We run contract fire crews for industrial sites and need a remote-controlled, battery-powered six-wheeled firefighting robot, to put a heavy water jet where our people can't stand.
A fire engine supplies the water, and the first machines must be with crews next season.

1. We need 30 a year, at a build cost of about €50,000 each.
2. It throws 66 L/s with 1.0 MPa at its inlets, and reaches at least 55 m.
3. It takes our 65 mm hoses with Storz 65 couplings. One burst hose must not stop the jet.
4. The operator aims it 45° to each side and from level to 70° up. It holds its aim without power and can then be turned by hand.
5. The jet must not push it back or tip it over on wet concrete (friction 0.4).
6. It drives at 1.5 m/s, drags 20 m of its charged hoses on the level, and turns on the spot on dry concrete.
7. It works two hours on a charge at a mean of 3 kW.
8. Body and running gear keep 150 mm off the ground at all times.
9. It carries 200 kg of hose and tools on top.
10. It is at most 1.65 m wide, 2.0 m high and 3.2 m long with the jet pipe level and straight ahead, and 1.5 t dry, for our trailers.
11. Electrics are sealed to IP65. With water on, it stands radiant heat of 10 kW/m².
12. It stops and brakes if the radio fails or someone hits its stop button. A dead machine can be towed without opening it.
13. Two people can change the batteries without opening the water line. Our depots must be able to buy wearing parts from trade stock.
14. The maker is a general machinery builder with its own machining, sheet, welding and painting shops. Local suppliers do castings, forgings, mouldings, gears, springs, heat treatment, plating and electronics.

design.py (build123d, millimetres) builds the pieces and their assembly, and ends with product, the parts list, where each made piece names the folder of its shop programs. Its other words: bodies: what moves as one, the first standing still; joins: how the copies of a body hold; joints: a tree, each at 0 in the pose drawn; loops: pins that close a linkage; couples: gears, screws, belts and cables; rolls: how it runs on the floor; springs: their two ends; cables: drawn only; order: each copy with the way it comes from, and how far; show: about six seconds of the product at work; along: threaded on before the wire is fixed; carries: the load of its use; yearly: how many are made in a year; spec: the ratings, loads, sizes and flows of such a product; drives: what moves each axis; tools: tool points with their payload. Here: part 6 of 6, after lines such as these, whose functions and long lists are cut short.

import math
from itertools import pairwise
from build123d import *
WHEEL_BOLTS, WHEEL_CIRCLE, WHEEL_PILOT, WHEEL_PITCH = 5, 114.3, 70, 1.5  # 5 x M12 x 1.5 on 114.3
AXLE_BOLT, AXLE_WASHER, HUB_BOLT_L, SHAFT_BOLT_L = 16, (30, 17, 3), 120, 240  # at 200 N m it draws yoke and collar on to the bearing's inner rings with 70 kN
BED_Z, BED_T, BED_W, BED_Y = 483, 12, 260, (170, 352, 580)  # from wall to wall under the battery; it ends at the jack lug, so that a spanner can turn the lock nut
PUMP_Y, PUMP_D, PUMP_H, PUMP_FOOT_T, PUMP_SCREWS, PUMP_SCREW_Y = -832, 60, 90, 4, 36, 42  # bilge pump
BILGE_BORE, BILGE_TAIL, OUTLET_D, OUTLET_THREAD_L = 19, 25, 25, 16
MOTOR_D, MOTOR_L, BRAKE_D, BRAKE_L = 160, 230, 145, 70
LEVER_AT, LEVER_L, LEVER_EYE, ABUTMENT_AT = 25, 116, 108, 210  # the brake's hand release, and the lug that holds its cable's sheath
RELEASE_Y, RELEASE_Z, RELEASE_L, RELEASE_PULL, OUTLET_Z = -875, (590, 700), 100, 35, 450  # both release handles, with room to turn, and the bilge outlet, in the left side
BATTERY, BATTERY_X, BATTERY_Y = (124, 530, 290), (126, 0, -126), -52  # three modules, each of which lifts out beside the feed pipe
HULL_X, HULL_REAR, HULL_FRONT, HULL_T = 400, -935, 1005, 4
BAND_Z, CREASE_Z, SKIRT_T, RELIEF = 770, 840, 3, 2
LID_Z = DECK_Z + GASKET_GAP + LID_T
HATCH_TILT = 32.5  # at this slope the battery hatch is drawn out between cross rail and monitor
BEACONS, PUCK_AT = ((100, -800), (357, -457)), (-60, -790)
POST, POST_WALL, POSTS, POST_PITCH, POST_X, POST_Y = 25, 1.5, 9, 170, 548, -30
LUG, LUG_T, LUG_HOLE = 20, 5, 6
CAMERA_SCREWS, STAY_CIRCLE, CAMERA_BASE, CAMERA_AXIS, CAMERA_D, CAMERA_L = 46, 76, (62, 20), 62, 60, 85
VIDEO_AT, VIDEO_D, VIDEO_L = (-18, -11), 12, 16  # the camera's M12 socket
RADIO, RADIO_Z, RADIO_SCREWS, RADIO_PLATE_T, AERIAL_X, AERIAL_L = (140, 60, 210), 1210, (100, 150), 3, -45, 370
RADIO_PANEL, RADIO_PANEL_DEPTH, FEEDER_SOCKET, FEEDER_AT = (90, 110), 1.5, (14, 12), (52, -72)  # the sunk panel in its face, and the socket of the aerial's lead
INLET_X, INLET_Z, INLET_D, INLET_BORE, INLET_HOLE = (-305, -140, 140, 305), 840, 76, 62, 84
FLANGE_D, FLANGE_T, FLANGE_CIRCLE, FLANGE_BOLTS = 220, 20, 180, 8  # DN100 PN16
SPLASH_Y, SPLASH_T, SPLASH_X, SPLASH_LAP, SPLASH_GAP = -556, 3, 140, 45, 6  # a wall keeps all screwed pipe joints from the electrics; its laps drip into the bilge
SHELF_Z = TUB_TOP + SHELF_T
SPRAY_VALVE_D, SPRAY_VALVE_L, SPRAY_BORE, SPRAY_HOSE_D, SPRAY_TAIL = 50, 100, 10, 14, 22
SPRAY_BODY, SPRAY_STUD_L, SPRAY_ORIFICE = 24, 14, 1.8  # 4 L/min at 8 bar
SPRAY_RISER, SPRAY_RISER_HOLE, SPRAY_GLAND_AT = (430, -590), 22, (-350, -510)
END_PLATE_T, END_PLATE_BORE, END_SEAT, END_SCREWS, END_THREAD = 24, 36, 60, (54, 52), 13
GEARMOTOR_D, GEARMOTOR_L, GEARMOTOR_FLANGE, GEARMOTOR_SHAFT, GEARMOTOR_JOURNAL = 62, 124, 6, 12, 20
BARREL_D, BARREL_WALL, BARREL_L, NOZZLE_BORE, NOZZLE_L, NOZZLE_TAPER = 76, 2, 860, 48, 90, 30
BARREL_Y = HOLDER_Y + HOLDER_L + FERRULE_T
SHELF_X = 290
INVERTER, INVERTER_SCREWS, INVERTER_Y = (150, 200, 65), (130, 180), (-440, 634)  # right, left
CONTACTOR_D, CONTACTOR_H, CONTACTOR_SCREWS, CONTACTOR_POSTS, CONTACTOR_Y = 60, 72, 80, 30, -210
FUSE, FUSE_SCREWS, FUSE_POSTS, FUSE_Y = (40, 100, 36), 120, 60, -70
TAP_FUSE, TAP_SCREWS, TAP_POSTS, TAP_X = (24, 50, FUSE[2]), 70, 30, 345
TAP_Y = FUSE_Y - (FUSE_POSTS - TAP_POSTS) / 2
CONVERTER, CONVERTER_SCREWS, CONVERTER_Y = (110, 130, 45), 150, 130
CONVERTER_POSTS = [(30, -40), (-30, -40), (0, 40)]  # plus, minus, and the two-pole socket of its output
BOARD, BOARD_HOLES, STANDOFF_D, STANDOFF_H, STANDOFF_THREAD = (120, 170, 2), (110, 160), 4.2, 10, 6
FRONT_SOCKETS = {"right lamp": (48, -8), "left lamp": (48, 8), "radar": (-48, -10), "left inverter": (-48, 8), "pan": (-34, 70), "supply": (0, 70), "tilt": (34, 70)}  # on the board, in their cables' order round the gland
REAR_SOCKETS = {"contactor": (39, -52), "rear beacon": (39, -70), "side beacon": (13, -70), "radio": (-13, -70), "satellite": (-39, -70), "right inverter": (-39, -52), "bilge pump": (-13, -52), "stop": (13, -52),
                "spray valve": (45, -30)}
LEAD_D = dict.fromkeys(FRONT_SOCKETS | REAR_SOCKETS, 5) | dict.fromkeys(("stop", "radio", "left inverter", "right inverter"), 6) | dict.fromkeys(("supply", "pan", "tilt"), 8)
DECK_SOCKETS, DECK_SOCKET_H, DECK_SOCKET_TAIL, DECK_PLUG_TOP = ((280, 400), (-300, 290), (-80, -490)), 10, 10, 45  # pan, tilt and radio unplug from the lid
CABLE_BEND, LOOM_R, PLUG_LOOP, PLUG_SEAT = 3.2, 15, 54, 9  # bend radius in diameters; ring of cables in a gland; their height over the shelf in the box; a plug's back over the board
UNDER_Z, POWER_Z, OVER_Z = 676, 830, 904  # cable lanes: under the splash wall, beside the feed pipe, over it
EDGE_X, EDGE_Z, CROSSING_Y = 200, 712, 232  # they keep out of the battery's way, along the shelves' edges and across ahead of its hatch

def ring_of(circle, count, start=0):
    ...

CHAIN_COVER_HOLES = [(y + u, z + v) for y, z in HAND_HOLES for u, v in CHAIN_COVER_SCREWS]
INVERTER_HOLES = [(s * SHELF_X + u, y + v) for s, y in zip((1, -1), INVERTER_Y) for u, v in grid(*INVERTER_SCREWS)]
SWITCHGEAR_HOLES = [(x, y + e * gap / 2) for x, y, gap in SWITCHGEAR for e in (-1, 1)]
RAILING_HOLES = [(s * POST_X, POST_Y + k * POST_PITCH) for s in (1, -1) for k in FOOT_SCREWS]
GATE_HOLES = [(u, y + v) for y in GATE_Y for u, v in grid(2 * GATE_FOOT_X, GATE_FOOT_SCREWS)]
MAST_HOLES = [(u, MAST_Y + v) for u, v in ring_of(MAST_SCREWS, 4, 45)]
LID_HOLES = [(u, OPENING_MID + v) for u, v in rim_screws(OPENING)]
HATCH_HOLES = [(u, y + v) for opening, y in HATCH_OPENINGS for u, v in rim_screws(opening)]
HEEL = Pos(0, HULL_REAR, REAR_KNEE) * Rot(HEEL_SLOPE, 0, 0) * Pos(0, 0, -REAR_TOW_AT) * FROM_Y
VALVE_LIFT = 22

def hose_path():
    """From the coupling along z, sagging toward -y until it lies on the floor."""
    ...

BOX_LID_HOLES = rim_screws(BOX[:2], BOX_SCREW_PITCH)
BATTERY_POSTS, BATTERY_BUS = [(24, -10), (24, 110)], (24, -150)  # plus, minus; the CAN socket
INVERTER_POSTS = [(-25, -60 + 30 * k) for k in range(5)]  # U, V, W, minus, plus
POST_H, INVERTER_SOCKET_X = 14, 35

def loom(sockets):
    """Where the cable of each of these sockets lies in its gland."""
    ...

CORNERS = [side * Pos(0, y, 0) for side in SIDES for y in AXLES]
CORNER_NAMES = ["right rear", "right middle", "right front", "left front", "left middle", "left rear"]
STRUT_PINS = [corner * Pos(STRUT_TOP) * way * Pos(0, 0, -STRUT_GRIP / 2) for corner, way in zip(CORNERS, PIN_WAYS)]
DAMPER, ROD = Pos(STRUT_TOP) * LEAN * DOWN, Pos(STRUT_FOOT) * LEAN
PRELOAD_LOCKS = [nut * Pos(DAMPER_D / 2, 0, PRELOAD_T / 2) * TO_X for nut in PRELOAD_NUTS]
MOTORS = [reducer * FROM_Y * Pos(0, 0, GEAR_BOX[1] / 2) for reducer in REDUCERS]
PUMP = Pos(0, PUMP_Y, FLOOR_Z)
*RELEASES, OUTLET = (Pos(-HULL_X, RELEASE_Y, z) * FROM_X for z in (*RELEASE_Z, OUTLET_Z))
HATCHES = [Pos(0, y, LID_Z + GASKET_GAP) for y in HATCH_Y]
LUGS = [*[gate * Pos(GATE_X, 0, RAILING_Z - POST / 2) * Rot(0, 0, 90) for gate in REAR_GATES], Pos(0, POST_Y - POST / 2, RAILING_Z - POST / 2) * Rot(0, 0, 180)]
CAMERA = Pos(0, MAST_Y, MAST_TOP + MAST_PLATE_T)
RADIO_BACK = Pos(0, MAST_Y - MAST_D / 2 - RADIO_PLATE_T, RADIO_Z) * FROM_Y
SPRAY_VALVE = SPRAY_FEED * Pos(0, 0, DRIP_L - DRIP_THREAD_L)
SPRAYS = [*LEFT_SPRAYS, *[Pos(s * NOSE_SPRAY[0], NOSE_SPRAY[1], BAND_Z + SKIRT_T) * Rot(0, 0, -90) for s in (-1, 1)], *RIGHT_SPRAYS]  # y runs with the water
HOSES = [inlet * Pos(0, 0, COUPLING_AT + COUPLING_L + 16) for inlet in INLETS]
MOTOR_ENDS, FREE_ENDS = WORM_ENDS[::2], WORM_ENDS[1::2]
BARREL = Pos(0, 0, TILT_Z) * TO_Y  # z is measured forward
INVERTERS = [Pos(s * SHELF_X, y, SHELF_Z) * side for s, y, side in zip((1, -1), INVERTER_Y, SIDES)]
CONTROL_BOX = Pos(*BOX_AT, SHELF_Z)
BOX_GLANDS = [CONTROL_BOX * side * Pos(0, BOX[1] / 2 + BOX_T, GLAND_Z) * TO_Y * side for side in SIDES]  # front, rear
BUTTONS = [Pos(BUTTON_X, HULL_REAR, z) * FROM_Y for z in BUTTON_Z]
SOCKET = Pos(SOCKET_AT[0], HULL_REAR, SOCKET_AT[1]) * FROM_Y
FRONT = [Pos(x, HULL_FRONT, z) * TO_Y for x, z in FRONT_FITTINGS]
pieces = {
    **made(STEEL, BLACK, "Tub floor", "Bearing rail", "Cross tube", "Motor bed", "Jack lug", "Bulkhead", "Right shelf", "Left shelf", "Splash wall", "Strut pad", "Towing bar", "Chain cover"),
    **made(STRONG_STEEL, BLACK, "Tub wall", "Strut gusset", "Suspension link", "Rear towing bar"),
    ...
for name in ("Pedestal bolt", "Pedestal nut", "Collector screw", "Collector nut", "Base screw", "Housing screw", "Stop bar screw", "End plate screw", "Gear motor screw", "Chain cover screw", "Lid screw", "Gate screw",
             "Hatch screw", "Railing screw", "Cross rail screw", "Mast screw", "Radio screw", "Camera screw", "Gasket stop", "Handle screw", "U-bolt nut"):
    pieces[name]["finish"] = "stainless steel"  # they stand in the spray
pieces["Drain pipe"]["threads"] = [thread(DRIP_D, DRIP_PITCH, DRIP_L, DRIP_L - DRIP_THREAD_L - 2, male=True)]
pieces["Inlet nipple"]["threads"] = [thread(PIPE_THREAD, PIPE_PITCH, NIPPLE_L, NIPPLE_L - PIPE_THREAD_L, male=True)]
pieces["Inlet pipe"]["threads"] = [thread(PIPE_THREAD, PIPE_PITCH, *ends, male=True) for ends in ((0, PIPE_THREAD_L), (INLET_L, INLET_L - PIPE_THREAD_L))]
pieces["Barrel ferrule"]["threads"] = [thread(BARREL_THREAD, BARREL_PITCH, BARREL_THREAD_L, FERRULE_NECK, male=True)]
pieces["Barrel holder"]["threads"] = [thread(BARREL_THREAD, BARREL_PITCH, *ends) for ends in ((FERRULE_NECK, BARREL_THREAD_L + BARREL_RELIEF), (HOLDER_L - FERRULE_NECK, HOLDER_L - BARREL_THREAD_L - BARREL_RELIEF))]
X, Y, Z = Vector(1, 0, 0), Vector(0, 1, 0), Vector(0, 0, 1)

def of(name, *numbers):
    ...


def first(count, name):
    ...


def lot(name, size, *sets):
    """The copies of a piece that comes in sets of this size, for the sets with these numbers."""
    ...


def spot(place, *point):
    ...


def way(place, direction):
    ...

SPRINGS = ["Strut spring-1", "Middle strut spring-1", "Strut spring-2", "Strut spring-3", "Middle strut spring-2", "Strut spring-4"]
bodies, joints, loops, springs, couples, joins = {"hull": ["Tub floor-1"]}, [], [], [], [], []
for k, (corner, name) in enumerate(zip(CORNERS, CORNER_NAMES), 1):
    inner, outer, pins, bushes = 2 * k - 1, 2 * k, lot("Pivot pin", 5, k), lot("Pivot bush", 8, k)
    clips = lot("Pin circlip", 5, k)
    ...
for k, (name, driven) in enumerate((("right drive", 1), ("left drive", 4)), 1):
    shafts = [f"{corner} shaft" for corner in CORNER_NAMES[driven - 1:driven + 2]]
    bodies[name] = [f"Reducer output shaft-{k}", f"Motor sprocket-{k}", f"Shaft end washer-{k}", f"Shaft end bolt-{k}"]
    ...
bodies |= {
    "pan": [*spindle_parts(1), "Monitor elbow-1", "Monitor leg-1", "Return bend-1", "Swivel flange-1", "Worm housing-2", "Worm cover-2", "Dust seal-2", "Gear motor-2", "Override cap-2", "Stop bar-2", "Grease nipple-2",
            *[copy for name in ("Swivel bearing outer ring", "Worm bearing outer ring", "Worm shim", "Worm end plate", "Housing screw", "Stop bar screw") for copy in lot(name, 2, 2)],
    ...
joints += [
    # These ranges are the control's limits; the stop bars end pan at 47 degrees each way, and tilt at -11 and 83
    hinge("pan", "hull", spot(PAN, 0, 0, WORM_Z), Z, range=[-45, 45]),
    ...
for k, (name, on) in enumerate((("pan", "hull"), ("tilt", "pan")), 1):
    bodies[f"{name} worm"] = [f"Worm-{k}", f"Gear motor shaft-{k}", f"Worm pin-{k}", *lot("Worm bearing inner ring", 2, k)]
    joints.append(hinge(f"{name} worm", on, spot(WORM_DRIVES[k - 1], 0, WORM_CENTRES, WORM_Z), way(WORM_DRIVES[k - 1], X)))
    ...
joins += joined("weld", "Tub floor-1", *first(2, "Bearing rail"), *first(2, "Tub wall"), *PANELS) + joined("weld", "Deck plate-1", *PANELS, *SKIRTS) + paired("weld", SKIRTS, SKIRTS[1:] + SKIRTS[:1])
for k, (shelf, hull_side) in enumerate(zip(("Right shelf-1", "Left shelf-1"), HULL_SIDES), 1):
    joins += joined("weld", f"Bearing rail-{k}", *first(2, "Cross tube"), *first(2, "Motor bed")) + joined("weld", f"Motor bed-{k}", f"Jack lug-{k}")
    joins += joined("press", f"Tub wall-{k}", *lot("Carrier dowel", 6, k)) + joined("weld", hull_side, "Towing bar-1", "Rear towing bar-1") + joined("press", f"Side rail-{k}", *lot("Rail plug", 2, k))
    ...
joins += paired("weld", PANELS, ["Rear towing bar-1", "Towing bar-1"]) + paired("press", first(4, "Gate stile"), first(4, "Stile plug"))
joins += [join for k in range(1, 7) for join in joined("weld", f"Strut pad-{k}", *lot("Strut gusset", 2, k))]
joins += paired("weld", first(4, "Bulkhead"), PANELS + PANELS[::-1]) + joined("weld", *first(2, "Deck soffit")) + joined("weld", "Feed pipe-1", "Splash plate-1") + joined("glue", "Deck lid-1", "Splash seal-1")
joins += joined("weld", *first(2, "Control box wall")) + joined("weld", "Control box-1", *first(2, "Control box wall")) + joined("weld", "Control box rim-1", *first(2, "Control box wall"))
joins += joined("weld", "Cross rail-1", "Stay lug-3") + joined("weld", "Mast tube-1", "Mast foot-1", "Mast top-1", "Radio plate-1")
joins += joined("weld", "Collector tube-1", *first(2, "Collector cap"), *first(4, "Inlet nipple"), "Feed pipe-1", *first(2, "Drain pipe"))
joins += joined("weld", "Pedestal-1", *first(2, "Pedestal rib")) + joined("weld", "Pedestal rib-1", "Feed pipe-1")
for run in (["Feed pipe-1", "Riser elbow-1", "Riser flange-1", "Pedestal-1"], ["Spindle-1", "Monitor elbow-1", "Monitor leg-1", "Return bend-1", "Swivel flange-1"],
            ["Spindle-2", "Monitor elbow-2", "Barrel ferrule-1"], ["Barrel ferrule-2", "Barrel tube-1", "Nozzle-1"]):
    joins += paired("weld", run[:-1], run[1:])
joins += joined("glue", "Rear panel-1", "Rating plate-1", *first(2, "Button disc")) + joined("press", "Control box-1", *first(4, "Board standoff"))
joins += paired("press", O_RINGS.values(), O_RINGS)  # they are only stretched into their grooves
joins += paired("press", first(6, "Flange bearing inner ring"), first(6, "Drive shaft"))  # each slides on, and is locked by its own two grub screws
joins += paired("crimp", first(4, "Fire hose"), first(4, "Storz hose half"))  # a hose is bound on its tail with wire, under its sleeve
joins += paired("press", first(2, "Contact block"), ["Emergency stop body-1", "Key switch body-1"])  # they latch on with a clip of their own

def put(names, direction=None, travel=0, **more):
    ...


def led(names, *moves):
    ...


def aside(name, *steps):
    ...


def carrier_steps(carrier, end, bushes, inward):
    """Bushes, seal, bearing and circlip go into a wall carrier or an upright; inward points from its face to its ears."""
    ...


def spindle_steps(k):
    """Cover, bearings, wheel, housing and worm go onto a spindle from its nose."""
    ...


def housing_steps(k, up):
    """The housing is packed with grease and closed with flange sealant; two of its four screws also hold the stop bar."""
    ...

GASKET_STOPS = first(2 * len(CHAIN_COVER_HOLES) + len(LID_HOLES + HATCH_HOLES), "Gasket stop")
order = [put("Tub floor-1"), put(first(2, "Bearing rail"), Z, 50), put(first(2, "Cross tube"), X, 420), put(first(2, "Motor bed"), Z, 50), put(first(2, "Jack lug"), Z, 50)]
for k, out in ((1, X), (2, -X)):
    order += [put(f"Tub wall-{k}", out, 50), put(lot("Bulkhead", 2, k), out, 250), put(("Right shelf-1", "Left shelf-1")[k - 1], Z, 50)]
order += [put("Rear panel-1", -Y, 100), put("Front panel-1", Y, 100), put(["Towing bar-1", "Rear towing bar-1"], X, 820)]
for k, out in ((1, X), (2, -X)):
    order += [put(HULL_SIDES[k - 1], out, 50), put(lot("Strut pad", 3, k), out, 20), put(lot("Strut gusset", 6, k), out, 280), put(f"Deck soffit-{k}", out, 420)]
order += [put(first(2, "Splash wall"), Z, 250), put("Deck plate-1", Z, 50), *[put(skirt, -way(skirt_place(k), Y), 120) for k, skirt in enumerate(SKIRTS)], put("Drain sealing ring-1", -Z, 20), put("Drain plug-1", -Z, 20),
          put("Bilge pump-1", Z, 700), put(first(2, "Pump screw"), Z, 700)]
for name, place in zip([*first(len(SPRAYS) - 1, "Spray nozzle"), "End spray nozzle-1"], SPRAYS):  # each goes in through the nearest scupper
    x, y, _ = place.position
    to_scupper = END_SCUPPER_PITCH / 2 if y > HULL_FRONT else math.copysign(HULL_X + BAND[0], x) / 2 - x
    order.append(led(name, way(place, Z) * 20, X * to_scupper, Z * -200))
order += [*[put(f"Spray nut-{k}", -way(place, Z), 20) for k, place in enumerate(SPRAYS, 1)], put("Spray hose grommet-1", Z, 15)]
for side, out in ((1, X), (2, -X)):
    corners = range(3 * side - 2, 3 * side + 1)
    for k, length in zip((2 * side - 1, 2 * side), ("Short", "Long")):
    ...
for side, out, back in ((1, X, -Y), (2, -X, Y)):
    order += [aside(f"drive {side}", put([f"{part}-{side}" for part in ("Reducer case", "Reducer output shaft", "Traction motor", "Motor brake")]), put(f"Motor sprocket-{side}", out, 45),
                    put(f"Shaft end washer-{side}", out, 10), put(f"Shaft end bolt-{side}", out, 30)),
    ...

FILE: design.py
for k in range(1, 7):
    out, head = way(CORNERS[k - 1], X), -way(STRUT_PINS[k - 1], Z)
    pins, clips, bushes, up = lot("Pivot pin", 5, k), lot("Pin circlip", 5, k), lot("Pivot bush", 8, k), way(CORNERS[k - 1] * ROD, Z)
    order += [aside(f"strut {k}", put([f"Damper body-{k}", f"Damper rod-{k}"]), put(SPRINGS[k - 1], up, 250), put(f"Preload nut-{k}", up, 95), put([f"Preload set screw-{k}", f"Set screw tip-{k}"], way(PRELOAD_LOCKS[k - 1], Z), 20), put(f"Suspension link-{2 * k - 1}", -up, 70),
                    put(lot("Strut spacer", 2, k), -Z, 50), put(pins[4], head, 145), put(clips[4], in_place="opened")),
              put(f"@strut {k}", out, 220), put(f"Suspension link-{2 * k}", -Z, 70),
              aside(f"upright {k}", *carrier_steps(f"Upright-{k}", 2 * k, bushes[2:4] + bushes[6:], -out), put(f"Wheel hub-{k}", out, 85)), put(f"@upright {k}", out, 70),
              put(f"Axle washer-{6 + k}", out, 10), put(f"Hub bolt-{k}", out, HUB_BOLT_L + 10), put([*pins[:4], f"Strut pin-{k}"], head, 145), put([*clips[:4], f"Pin circlip-{30 + k}"], in_place="opened")]

order += [
    put([*first(2, "Motor inverter"), "Contactor-1", "Main fuse-1", "Converter fuse-1", "Converter-1", "Shelf gland-1"], Z, 250),
    aside("control box", put("Control box-1"), put("Control box wall-1", Z, 20), put("Control box wall-2", Z, 90), put("Control box rim-1", Z, 20), put(first(4, "Board standoff"), -Z, 15),
          put("Front box gland-1", Y, 20), put("Rear box gland-1", -Y, 20), led("Gland nut-1", Y * -30, Z * 90), led("Gland nut-2", Y * 30, Z * 90), put("Control board-1", Z, 90), put(first(4, "Board screw"), Z, 10)),
    put("@control box", Z, 250), put([*first(len(INVERTER_HOLES + SWITCHGEAR_HOLES), "Shelf screw"), *first(4, "Box screw")], Z, 20),  # the cables pass the glands before their contacts go into the plugs
    put("Control box gasket-1", Z, 160), put(first(len(BOX_LID_HOLES), "Box gasket stop"), Z, 20),
    aside("box lid", put("Control box lid-1"), put("Breather-2", Z, 20), put("Breather nut-1", -Z, 20)), put("@box lid", Z, 170), put(first(len(BOX_LID_HOLES), "Box lid screw"), Z, 20),
    put([*first(2, "Guard ring"), *first(2, "Button disc"), "Rating plate-1"], -Y, 20), led(first(4, "Small screw"), Y * 70, Z * 500),
    put(["Emergency stop body-1", "Emergency stop head-1", "Key switch body-1", "Key switch key-1", "Charging socket-1"], -Y, 40), led([*first(2, "Switch nut"), "Socket nut-1"], Y * 70, Z * 500), led(first(2, "Contact block"), Y * 60, Z * 500),
    put([*first(2, "Headlamp"), "Obstacle radar-1", "Heat sensor-1", *first(2, "Towing eye")], Y, 30), led([*first(4, "Lamp nut"), *first(2, "Towing eye nut")], Y * -80, Z * 500), put(first(4, "Inlet grommet"), Y, 15), put(first(2, "Drain grommet"), Z, 15),
    put(first(2, "Towing socket plug"), way(HEEL, Z), 30), put("Bilge outlet-1", -X, 50), led("Outlet nut-1", X * 45, Y * 25, Z * 550),
    aside("riser", put("Pedestal-1"), put(first(2, "Pedestal rib"), -Z, 220), put("Riser flange-1", Z, 30), put("Riser elbow-1", -Z, 60)),  # its flange is then faced, bored and tapped
    aside("manifold", put("Collector tube-1"), put("Collector cap-1", X, 80), put("Collector cap-2", -X, 80), put(first(2, "Drain pipe"), -Z, 20), put(first(4, "Inlet nipple"), -Y, 30),
          put("Feed pipe-1", Y, 40), put("Splash plate-1", Y, 900), put("@riser", Y, 70),
          put(lot("Pipe seal", 4, 1), -Y, 10), put([*first(4, "Check valve body"), *first(4, "Check valve disc")], -Y, 30), put(lot("Pipe seal", 4, 2), -Y, 30)),
    put(first(8, "Foot shim"), Z, 250), put("@manifold", Z, 280),
    *[led(names, Z * -50, Y * clear, out * 600) for bolt, before, clear in (("Pedestal bolt", 0, 50), ("Collector screw", 2, 150)) for k, out in ((1, -X), (2, X))
      for names in (lot("Foot sealing washer", 2, before + k), lot(bolt, 2, k))],
    put(first(4, "Foot washer"), Z, 250), put(first(4, "Pedestal nut"), Z, 250),
    *[led(names, Z * 30, Y * -190, inward * 280, Z * 250) for k, inward in ((1, X), (2, -X)) for names in (lot("Foot washer", 2, k + 2), lot("Collector nut", 2, k))],
    led("Drain valve-1", Z * -25, Y * 150, X * 600), led("Spray valve-1", Z * -25, Y * 150, X * -600),
    put(first(4, "Inlet pipe"), -Y, 260),  # all pipe threads are made up with anaerobic sealant, which also locks them
    *[led(f"Inlet U-bolt-{k}", Z * -105, X * -INLET_X[k - 1], Z * 300) for k in (1, 4, 2, 3)], led(first(2, "Inlet tie bar"), Z * 28, Y * 40, Z * 60), put(first(8, "U-bolt nut"), Z, 50),
    put([*first(2, "Brake release body"), *first(2, "Brake release handle")], -X, RELEASE_L + 10), led(first(2, "Brake release nut"), X * 390, Z * 130, Y * 25, Z * 250),
    put(lot("Pipe seal", 4, 3), -Y, 10), put([*first(4, "Storz inlet half"), *first(4, "Storz hose half")], -Y, 30),
    put("Lid gasket-1", Z, 20), put(GASKET_STOPS[2 * len(CHAIN_COVER_HOLES):-len(HATCH_HOLES)], Z, 20),
    aside("lid", put("Deck lid-1"), put("Monitor grommet-1", Z, 15), put("Splash seal-1", -Z, 15)), put("@lid", Z, 40), put(first(len(LID_HOLES), "Lid screw"), Z, 20),
    put([*first(2, "Beacon lamp"), "Satellite aerial-1", "Breather-1"], Z, 20), put([*first(3, "Deck socket"), *first(3, "Deck plug")], Z, 20),
    aside("base", put("Monitor base-1"), put("Base O-ring-1", -Z, 15)), put("@base", Z, 25), put(first(FLANGE_BOLTS, "Base screw"), Z, 50),
    aside("pan link", put("Spindle-1"), put("Monitor elbow-1", Z, 20), put("Monitor leg-1", -X, 20), put("Return bend-1", -X, 20), put("Swivel flange-1", X, 20), *spindle_steps(1)),
    put("@pan link", Z, 40), *housing_steps(1, Z),
    aside("tilt link", put("Spindle-2"), put("Monitor elbow-2", X, 20), put("Barrel ferrule-1", Y, 20), *spindle_steps(2)), put("@tilt link", X, 40), *housing_steps(2, X),
    put("Barrel O-ring-1", Y, 30), put("Barrel holder-1", Y, 30),  # both of its threads are set with thread lock
    aside("barrel", put("Barrel tube-1"), put("Barrel ferrule-2", -Y, 20), put("Nozzle-1", Y, 20), put("Barrel O-ring-2", -Y, 30)), put("@barrel", Y, 30),
    *[step for k in (1, 2) for step in (
        aside(f"railing {k}", put(f"Rail foot-{k}"), put(lot("Post", POSTS, k), Z, 20), put(f"Side rail-{k}", Z, 20), put([*lot("Gate rail", 3, k), *lot("Front gate rail", 2, k)], Y, 40),
              put([*of("Gate stile", k, k + 2), *lot("Lower gate bar", 3, k), f"Upper gate bar-{k}", f"Front gate bar-{k}"], Y, 40),
              put(of("Gate foot", k, k + 2), -Z, 20), put([f"Stay lug-{k}", f"Rail cleat-{k}"], Z, 30)),
        put(f"@railing {k}", Z, 450))],
    led(first(len(RAILING_HOLES), "Railing screw"), Z * 15, X * 40, Z * 500), put(first(len(GATE_HOLES), "Gate screw"), Z, 450),
    put(first(4, "Stile plug"), Z, 20), put(of("Rail plug", 1, 3), Y, 20), put(of("Rail plug", 2, 4), -Y, 20),
    aside("mast", put("Mast tube-1"), put("Mast foot-1", -Z, 20), put("Mast top-1", Z, 20), put("Radio plate-1", -Y, 20), put(["Radio-1", "Whip aerial-1"], -Y, 20), put(first(4, "Radio screw"), Y, 15),
          put(["Camera base-1", "Camera yoke-1", "Camera-1"], Z, 20), put(first(3, "Camera screw"), -Z, 30)),
    put("@mast", Z, 420), led(first(len(MAST_HOLES), "Mast screw"), Z * 15, X * 120, Z * 900),
    # The battery's modules go in last, as they are changed: on a hoist, over the side rail, down through the hatch beside the feed pipe, and the middle one then sideways under it. The cross rail follows them.
    *[led(f"Battery-{k}", *across, Z * 210, Y * -32, Z * 710, out * 900) for k, across, out in ((2, [X * BATTERY_X[0]], X), (1, [], X), (3, [], -X))],
    *[led(lot("Battery bolt", 4, *modules), Z * 30, *across, Z * 300, Y * -25, Z * 600) for modules, across in (([2], [X * BATTERY_X[0]]), ([1, 3], []))],
    aside("cross rail", put("Cross rail-1"), put("Stay lug-3", Z, 30)), put("@cross rail", Z, 100), put(first(2, "Cross rail screw"), Z, 40),
    put(["Battery hatch gasket-1", "Hatch gasket-1"], Z, 20), put(GASKET_STOPS[-len(HATCH_HOLES):], Z, 20),
    *[aside(f"hatch {k}", put(hatch), put(lot("Handle sealing washer", 4, k), Z, 10), put(lot("Hatch handle", 2, k), Z, 20), put(lot("Handle screw", 4, k), -Z, 20)) for k, hatch in enumerate(("Battery hatch-1", "Hatch-1"), 1)],
    put("@hatch 1", Y.rotate(Axis.X, HATCH_TILT), 900, turn={"at": spot(HATCHES[0], 0, -400, -60), "axis": X, "angle": HATCH_TILT}), put("@hatch 2", Z, 20),
    put(first(len(HATCH_HOLES), "Hatch screw"), Z, 20),
]
for side, out in ((1, X), (2, -X)):
    corners = range(3 * side - 2, 3 * side + 1)
    order += [put([f"{part}-{k}" for k in corners for part in ("Rim", "Tyre", "Hub cap")], out, 200), put(lot("Wheel bolt", WHEEL_BOLTS, *corners), out, 80), put(lot("Reflector", 3, side), out, 10)]
order.append(put([*first(4, "Fire hose"), *first(2, "Orange hose binding"), *first(2, "Green hose binding"), *first(2, "Hose guard sleeve")], -Y, 70))


def cable(d, finish, *corners, moving=("hull", 0)):
    """A cable along straight runs, bent at each corner; its first few points may ride on a moving body."""
    points = [Vector(p) for p in corners]
    runs = [(b - a).normalized() for a, b in pairwise(points)]
    through = [(points[0], runs[0])]
    for corner, (before, after) in zip(points[1:], pairwise(runs)):
        reach = CABLE_BEND * d * math.tan(math.radians(before.get_angle(after)) / 2)
        through += [(corner - before * reach, before), (corner + after * reach, after)]
    through.append((points[-1], runs[-1]))
    return {"d": d, "finish": finish, "through": [[moving[0] if k < moving[1] else "hull", p, run] for k, (p, run) in enumerate(through)]}


def level(point, z):
    return Vector(point.X, point.Y, z)


def bridge(start, end, z):
    """Up from one terminal, across at this height, and down to the other."""
    return start, level(start, z), level(end, z), end


def board_cable(socket, *corners):
    """Along these corners, on at the height of the last, and down beside the control box; through its gland, and into the plug on this socket."""
    gland, group = (BOX_GLANDS[0], FRONT_SOCKETS) if socket in FRONT_SOCKETS else (BOX_GLANDS[1], REAR_SOCKETS)
    outside, inside = (spot(gland, *loom(group)[socket], z) for z in (75 + 10 * list(group).index(socket), -26))
    plug = spot(CONTROL_BOX, *group[socket], STANDOFF_H + BOARD[2] + PLUG_SEAT)
    return cable(LEAD_D[socket], SHEATH, *corners, level(outside, Vector(corners[-1]).Z), outside, inside, level(plug, SHELF_Z + PLUG_LOOP), plug)


def plumb(start, z=OVER_Z):
    return start, level(start, z)


def under_wall(x, rise):
    """Forward under the splash wall, where a cable drips off, and up to this height on its dry side."""
    return (x, SPLASH_Y - 80, UNDER_Z), (x, SPLASH_Y + 28, UNDER_Z), (x, SPLASH_Y + 28, rise)


RED_CORE, BLACK_CORE, ORANGE_CORE, SHEATH = "red rubber", "black rubber", "orange rubber", "dark grey rubber"
PLUS, MINUS, BUS = (Vector(BATTERY_X[0] + x, BATTERY_Y + y, BED_Z + BATTERY[2] + POST_H) for x, y in (*BATTERY_POSTS, BATTERY_BUS))
FUSE_OUT, FUSE_IN = (Vector(SHELF_X, FUSE_Y + s * FUSE_POSTS / 2, SHELF_Z + FUSE[2] + POST_H) for s in (-1, 1))
CONTACTOR_OUT, CONTACTOR_IN = (Vector(SHELF_X, CONTACTOR_Y + s * CONTACTOR_POSTS / 2, SHELF_Z + CONTACTOR_H + POST_H) for s in (-1, 1))
TAP_IN, TAP_OUT = (Vector(TAP_X, TAP_Y + s * TAP_POSTS / 2, SHELF_Z + TAP_FUSE[2] + POST_H) for s in (-1, 1))
CONVERTER_PLUS, CONVERTER_MINUS, CONVERTER_OUT = (Vector(SHELF_X + x, CONVERTER_Y + y, SHELF_Z + CONVERTER[2] + POST_H) for x, y in CONVERTER_POSTS)
TERMINALS = [[spot(inverter, *p, INVERTER[2] + POST_H) for p in (*INVERTER_POSTS, (INVERTER_SOCKET_X, 0))] for inverter in INVERTERS]
LUG_DROP = Z * POST_H / 2  # a cable lug leaves its post sideways, half way up
PAN_LEAD, TILT_LEAD = spot(MOTOR_ENDS[0], 0, 0, END_PLATE_T + GEARMOTOR_L), spot(MOTOR_ENDS[1], 0, 0, END_PLATE_T + GEARMOTOR_L - 16) - Y * (GEARMOTOR_D / 2 - 1)
PAN_PLUG, TILT_PLUG, RADIO_PLUG = (Vector(*p, LID_Z + DECK_PLUG_TOP) for p in DECK_SOCKETS)
VIDEO_OUT, VIDEO_IN = spot(CAMERA, *VIDEO_AT, -VIDEO_L), spot(RADIO_BACK, 0, RADIO[2] / 2, RADIO[1] / 2)
PUMP_LEAD, PUMP_TAIL, OUTLET_TAIL = spot(PUMP, -20, -15, PUMP_H), spot(PUMP, 0, 0, PUMP_H + BILGE_TAIL), spot(OUTLET, 0, 0, -OUTLET_THREAD_L - BILGE_TAIL)
STOP_LEAD, KEY_LEAD, CHARGE_LEAD = spot(BUTTONS[0], 0, 0, -47), spot(BUTTONS[1], 0, 0, -47), spot(SOCKET, 0, 0, -30)
SPRAY_LEAD, SPRAY_OUTLET = spot(SPRAY_VALVE, -SPRAY_VALVE_D / 2, 0, SPRAY_VALVE_L / 2), spot(SPRAY_VALVE, 0, 0, SPRAY_VALVE_L + SPRAY_TAIL)
RADIO_LEAD = spot(RADIO_BACK, AERIAL_X, -RADIO[2] / 2, RADIO[1] / 2)
FEEDER = [spot(RADIO_BACK, x, y, RADIO[1] + z) for x, y, z in ((AERIAL_X, RADIO[2] / 2 + 20, 10 - RADIO[1] / 2), (AERIAL_X, RADIO[2] / 2 + 20, 6), (AERIAL_X, 10, 6), (0, FEEDER_AT[1] + 15, 6),
                                                               (FEEDER_AT[0] - FEEDER_SOCKET[0] / 2, FEEDER_AT[1], 6))]
PAN_TAIL, TILT_TAIL, RADIO_TAIL = (Vector(*p, LID_Z - DECK_SOCKET_TAIL) for p in DECK_SOCKETS)
REAR_BEACON_LEAD, SIDE_BEACON_LEAD, PUCK_LEAD = (Vector(*p, LID_Z - 14) for p in (*BEACONS, PUCK_AT))
FRONT_LEADS = [spot(place, 0, 0, -14) for place in FRONT]

# Rails
#   51.2 V, 180 A rated, 355 A for a minute: three battery modules in parallel, main fuse, contactor, both inverters, on 35 mm2. It floats, and is too low to need an earth.
#     The charger plugs into the battery's own port.
#   24 V, 30 A: converter, fed through a 25 A fuse beside the main fuse and enabled by the key switch. It feeds the control board, and through it all below.
#   12 V and 3.3 V, 0.1 A each: regulators on the control board, for its gate drivers, and for its controller and CAN driver.
# Loads
#   Traction motors, 100 A rated and 200 A peak in each phase: one inverter each, three 25 mm2 phases. Hall sensors, encoder, brake and its release monitor: that inverter's signal socket.
#   Pan and tilt motors, 6.6 A each: two fused full bridges on the board, each held to 10.5 A by a shunt and a comparator. Their encoders: CAN, in the same cable.
#   Inverters' logic and brakes, 1 A each: 24 V from behind the stop button, and CAN. The modules' management boards: CAN, from the right inverter's socket on.
#   Radar, radio and satellite aerial: 24 V and CAN from the board; the heat sensor shares the radar's lead. Camera head: video, commands and 24 V in one Ethernet lead from the radio.
#   Headlamps, 1.5 A, beacons, 0.3 A, spray valve, 0.4 A, and contactor coil, 0.3 A: switches on the board. Bilge pump, 1.5 A: a fused port; its running signal warns the operator.
#   Stop button: one pole cuts the contactor's coil, the inverters' logic and the brakes' coils, so that the brakes drop without software; the other disables both bridges.
#   Radio's stop relay, 2.3 A: it feeds both poles of the stop button, by two more cores in the radio's lead. It drops when the link fails, and so disables both bridges too.
# Inside the hull the cables are tied to pipes and shelves every 200 mm; the ties aren't drawn
cables = [
    cable(12, RED_CORE, *bridge(PLUS, FUSE_IN, POWER_Z)),
    *[cable(d, finish, post - LUG_DROP + X * (near - BATTERY_X[0] - 12), post - LUG_DROP + X * (far - BATTERY_X[0] + 12))
      for d, finish, post in ((12, RED_CORE, PLUS), (12, BLACK_CORE, MINUS), (5, SHEATH, BUS)) for near, far in pairwise(BATTERY_X)],
    cable(12, RED_CORE, *bridge(FUSE_OUT, CONTACTOR_IN, POWER_Z)),
    cable(12, RED_CORE, *bridge(CONTACTOR_OUT, TERMINALS[0][4], POWER_Z)),
    cable(12, BLACK_CORE, *bridge(MINUS, TERMINALS[0][3], POWER_Z + 35)),
    cable(12, RED_CORE, CONTACTOR_OUT - LUG_DROP - X * 8, CONTACTOR_OUT - LUG_DROP + X * (EDGE_X - SHELF_X), (EDGE_X, TERMINALS[1][4].Y, POWER_Z), level(TERMINALS[1][4], POWER_Z), TERMINALS[1][4]),
    cable(12, BLACK_CORE, MINUS - LUG_DROP + Y * 12, MINUS - LUG_DROP + Y * 30, level(MINUS + Y * 130, POWER_Z), (MINUS.X, TERMINALS[1][3].Y, POWER_Z), level(TERMINALS[1][3], POWER_Z), TERMINALS[1][3]),
    cable(14, SHEATH, CHARGE_LEAD, CHARGE_LEAD + Y * 30, (-160, -820, CHARGE_LEAD.Z), (-160, -600, UNDER_Z - 20), (-160, BATTERY_Y - BATTERY[1] / 2, UNDER_Z - 20)),
    cable(5, RED_CORE, FUSE_OUT - LUG_DROP + X * 8, TAP_IN - LUG_DROP - X * 8),
    cable(5, RED_CORE, *bridge(TAP_OUT, CONVERTER_PLUS, 780)),
    cable(5, BLACK_CORE, MINUS - LUG_DROP + X * 12, MINUS - LUG_DROP + X * 35, CONVERTER_MINUS - LUG_DROP - X * 35, CONVERTER_MINUS - LUG_DROP - X * 8),
    cable(6, SHEATH, KEY_LEAD, KEY_LEAD + Y * 38, (148, KEY_LEAD.Y + 38, KEY_LEAD.Z), (148, KEY_LEAD.Y + 38, UNDER_Z), *under_wall(148, EDGE_Z + 10)[1:], (EDGE_X, SPLASH_Y + 40, EDGE_Z), (EDGE_X, CONVERTER_Y, EDGE_Z),
          (SHELF_X - CONVERTER[0] / 2, CONVERTER_Y, EDGE_Z)),
    board_cable("supply", *plumb(CONVERTER_OUT), (SHELF_X, CROSSING_Y, OVER_Z), (-SHELF_X, CROSSING_Y, OVER_Z)),
    board_cable("stop", STOP_LEAD, STOP_LEAD + Y * 26, (-100, STOP_LEAD.Y + 26, STOP_LEAD.Z), *under_wall(-100, POWER_Z)),
    board_cable("contactor", *plumb(Vector(SHELF_X - 18, CONTACTOR_Y, SHELF_Z + CONTACTOR_H)), (SHELF_X - 18, INVERTER_Y[0] + 30, OVER_Z)),
    board_cable("right inverter", *plumb(TERMINALS[0][5])),
    board_cable("left inverter", *plumb(TERMINALS[1][5], POWER_Z)),
    board_cable("spray valve", SPRAY_LEAD, (SPRAY_GLAND_AT[0], SPRAY_LEAD.Y, SPRAY_LEAD.Z), *plumb(Vector(*SPRAY_GLAND_AT, SPRAY_LEAD.Z), POWER_Z)),
    cable(8, SHEATH, PAN_LEAD, (PAN_PLUG.X, PAN_LEAD.Y, PAN_LEAD.Z), PAN_PLUG + Z * 40, PAN_PLUG),
    cable(8, SHEATH, TILT_LEAD, TILT_LEAD - Y * 120, TILT_PLUG + Vector(-20, -170, 70), TILT_PLUG + Z * 70, TILT_PLUG, moving=("pan", 3)),
    cable(6, SHEATH, RADIO_LEAD, RADIO_LEAD - Z * 30, RADIO_PLUG + Z * 30, RADIO_PLUG),
    board_cable("pan", *plumb(PAN_TAIL, OVER_Z - 8), (PAN_TAIL.X, CROSSING_Y + 10, OVER_Z - 8), (15 - SHELF_X, CROSSING_Y + 10, OVER_Z - 8)),
    board_cable("tilt", *plumb(TILT_TAIL, OVER_Z - 16)),
    board_cable("radio", *plumb(RADIO_TAIL)),
    cable(6, SHEATH, VIDEO_OUT, VIDEO_OUT - Z * 180, VIDEO_IN + Z * 40, VIDEO_IN),
    cable(6, RED_CORE, *FEEDER),
    board_cable("bilge pump", PUMP_LEAD, PUMP_LEAD + Z * 25, (-108, -905, PUMP_LEAD.Z + 25), (-108, -905, UNDER_Z - 10), *under_wall(-108, POWER_Z + 8)),
    cable(BILGE_BORE + 5, BLACK_CORE, PUMP_TAIL, level(PUMP_TAIL, OUTLET_Z), OUTLET_TAIL + X * 200, OUTLET_TAIL),  # the bilge hose; its two clips aren't drawn
    cable(5, SHEATH, *bridge(BUS, TERMINALS[0][5] + Y * 20, POWER_Z - 15)),
    board_cable("rear beacon", *plumb(REAR_BEACON_LEAD), (-40, REAR_BEACON_LEAD.Y, OVER_Z), (-40, REAR_BEACON_LEAD.Y, EDGE_Z + 30), *under_wall(-116, POWER_Z + 16)),
    board_cable("satellite", *plumb(PUCK_LEAD, EDGE_Z + 30), *under_wall(-124, POWER_Z + 24)),
    board_cable("side beacon", *plumb(SIDE_BEACON_LEAD)),
    *[board_cable(socket, start, *plumb(start - Y * 60, lane), (-350, HULL_FRONT - 200, lane)) for socket, lane, start in zip(("left lamp", "right lamp", "radar"), (860, 870, 880), FRONT_LEADS)],
    cable(5, SHEATH, FRONT_LEADS[3], FRONT_LEADS[3] - Y * 30, FRONT_LEADS[2] - Y * 30, FRONT_LEADS[2]),
]
for inverter, terminals, motor, behind_wall in zip(INVERTERS, TERMINALS, MOTORS, (True, False)):
    inward, encoder = -way(inverter, X), spot(motor, 0, BRAKE_D / 4, MOTOR_L + BRAKE_L - 10)
    for k, post in enumerate(terminals[:3]):
        start, top, flank, x = post - LUG_DROP + inward * 9, spot(motor, 0, MOTOR_D / 2 + 25, 70 - 20 * k), spot(motor, 45, MOTOR_D / 2 + 5, 70 - 20 * k), 124 - 12 * k
        run = [*plumb(Vector(x, start.Y, start.Z), flank.Z), (x, flank.Y, flank.Z), flank] if behind_wall else [start + inward * 60, level(top, start.Z), top]
        cables.append(cable(10, ORANGE_CORE, start, *run))
    socket = terminals[5] - LUG_DROP - way(inverter, Y) * 30
    run = [level(encoder, UNDER_Z), (136, encoder.Y, UNDER_Z), *under_wall(136, socket.Z)[1:]] if behind_wall else [level(encoder, socket.Z)]
    cables.append(cable(8, SHEATH, encoder, *run, (socket.X, Vector(run[-1]).Y, socket.Z), socket))
TO_FRONT_BRAKE = [*under_wall(-140, EDGE_Z), (-EDGE_X, SPLASH_Y + 80, EDGE_Z), (-EDGE_X, 640, EDGE_Z)]
for release, motor, run in zip(RELEASES, MOTORS, ([], TO_FRONT_BRAKE)):  # the release cables pass the motors' lugs to the brakes' levers
    head, lug, lever = spot(release, 0, 0, -RELEASE_L), spot(motor, 0, LEVER_EYE, ABUTMENT_AT - 40), spot(motor, 0, LEVER_EYE, MOTOR_L + LEVER_AT - 5)
    cables.append(cable(5, BLACK_CORE, head, (-140, head.Y, head.Z), *run, (-90, lug.Y, lug.Z), lug, lever))


def spray_tail(nozzle, end):
    """The tip of a nozzle's inlet (-1) or outlet (1), and how far the hose runs straight from it: at the nose, past the hull's corner."""
    tip, along = spot(nozzle, 0, end * (SPRAY_BODY / 2 + SPRAY_TAIL), SPRAY_BODY / 2), way(nozzle, Y) * end
    return tip, tip + along * (190 if along.X * tip.X > 1 else 30)


# The spray's hoses are EPDM, bore 10, for 16 bar; their ear clips aren't drawn
SPRAY_RISE, (SPRAY_INLET, _) = Vector(-SPRAY_RISER[0], SPRAY_RISER[1], SPRAY_OUTLET.Z - 50), spray_tail(SPRAYS[0], -1)
cables.append(cable(SPRAY_HOSE_D, BLACK_CORE, *plumb(SPRAY_OUTLET, SPRAY_RISE.Z), *plumb(SPRAY_RISE, CREASE_Z), (SPRAY_RISE.X, SPRAY_INLET.Y - 55, CREASE_Z), SPRAY_INLET - Y * 55, SPRAY_INLET))
for before, after in pairwise(SPRAYS):
    (start, leaves), (end, arrives) = spray_tail(before, 1), spray_tail(after, -1)
    cables.append(cable(SPRAY_HOSE_D, BLACK_CORE, start, *([leaves, arrives] if (leaves - start).get_angle(end - start) > 1 else []), end))
for hole, lug in zip(ring_of(STAY_CIRCLE, 3, -30), (LUGS[0], LUGS[2], LUGS[1])):
    top, foot = spot(CAMERA, *hole, 0), spot(lug, 0, LUG, -LUG_T / 2)
    cables.append(cable(2, "stainless steel", top, top - Z * 12, foot + Z * 12, foot))  # each stay has swaged eyes and a turnbuckle

JET_NEWTONS = 2700  # 66 L/s at 37 m/s with 10 bar at the inlets, and a tenth more for surges
NOZZLE_TIP = spot(BARREL, 0, 0, BARREL_Y + BARREL_L + NOZZLE_L)

product = {
    "name": "Six-wheeled firefighting robot",
    "yearly": 30,
    "pieces": pieces,
    "bodies": bodies,
    "joins": joins,
    "joints": joints,
    "loops": loops,
    "couples": couples,
    "springs": springs,
    "drives": [
        # 12.7 N m x 48 x 0.94 at the reducer's output, twice that for a minute; the chain adds 19 : 15
        *[{"joint": name, "by": [f"Reducer case-{k}", f"Reducer output shaft-{k}"], "rated": 570, "peak": 1140, "speed": 375, "brake": True} for k, name in enumerate(("right drive", "left drive"), 1)],
        # 13.5 N m x 50 x 0.37, and 21.6 N m at the bridge's limit of 10.5 A; the worm locks itself
        *[{"joint": name, "by": [f"Gear motor-{k}", f"Gear motor shaft-{k}"], "rated": 250, "peak": 400, "speed": 10, "brake": False} for k, name in enumerate(("pan", "tilt"), 1)],
        {"joint": "camera pan", "by": ["Camera base-1", "Camera yoke-1"], "rated": 2, "peak": 4, "speed": 30, "brake": False},
        {"joint": "camera tilt", "by": ["Camera yoke-1", "Camera-1"], "rated": 2, "peak": 4, "speed": 30, "brake": False},
    ],
    "tools": [{"on": "Nozzle-1", "at": NOZZLE_TIP, "payload_kg": 2.5}],  # the water in the barrel, reduced to its tip
    "rolls": {"along": Y, "wheels": [[f"{name} wheel", f"Tyre-{k}"] for k, name in enumerate(CORNER_NAMES[:3], 1)], "driven_by": "right middle wheel"},  # it skid-steers, and all six wheels roll, the left three by their own drive
    "cables": cables,
    "order": order,
    "show": [
        {"move": {"right drive": 270, "left drive": 270, **{f"{name} strut": 0 for name in CORNER_NAMES}}, "seconds": 2},
        {"move": {"tilt": 45, "camera pan": 60, "camera tilt": 20}, "light": True, "seconds": 1.2},
        {"move": {"pan": 40}, "seconds": 0.8},
        {"move": {"pan": -40, "tilt": 25, "camera pan": -60}, "seconds": 1.2},
        {"move": {"pan": 0, "tilt": 0, "camera pan": 0, "camera tilt": 0}, "seconds": 1},
    ],
    "carries": [{"on": ["Deck lid-1", "Battery hatch-1", "Hatch-1"], "newtons": 2000}],
    "spec": {
        "grams": 1200000,  # dry
        "volts": 51.2, "watts": 3000, "run_hours": 2, "ip": 65, "use": "vehicle, outdoor, wet",
        "loads": [{"on": "Nozzle-1", "newtons": JET_NEWTONS, "way": -Y, "at": NOZZLE_TIP}, {"in": "Collector tube-1", "bar": 10}],
        "flows": [{"of": "water", "bar": 10, "in": spot(hose, hose_path() @ 0.99), "out": NOZZLE_TIP - Y * 5, "open": {f"check valve {k}": 0}, "shut": {f"check valve {k}": VALVE_LIFT},
                   "bore": NOZZLE_BORE / 2} for k, hose in enumerate(HOSES, 1)],  # each hose feeds a quarter of the nozzle's area
    },
}
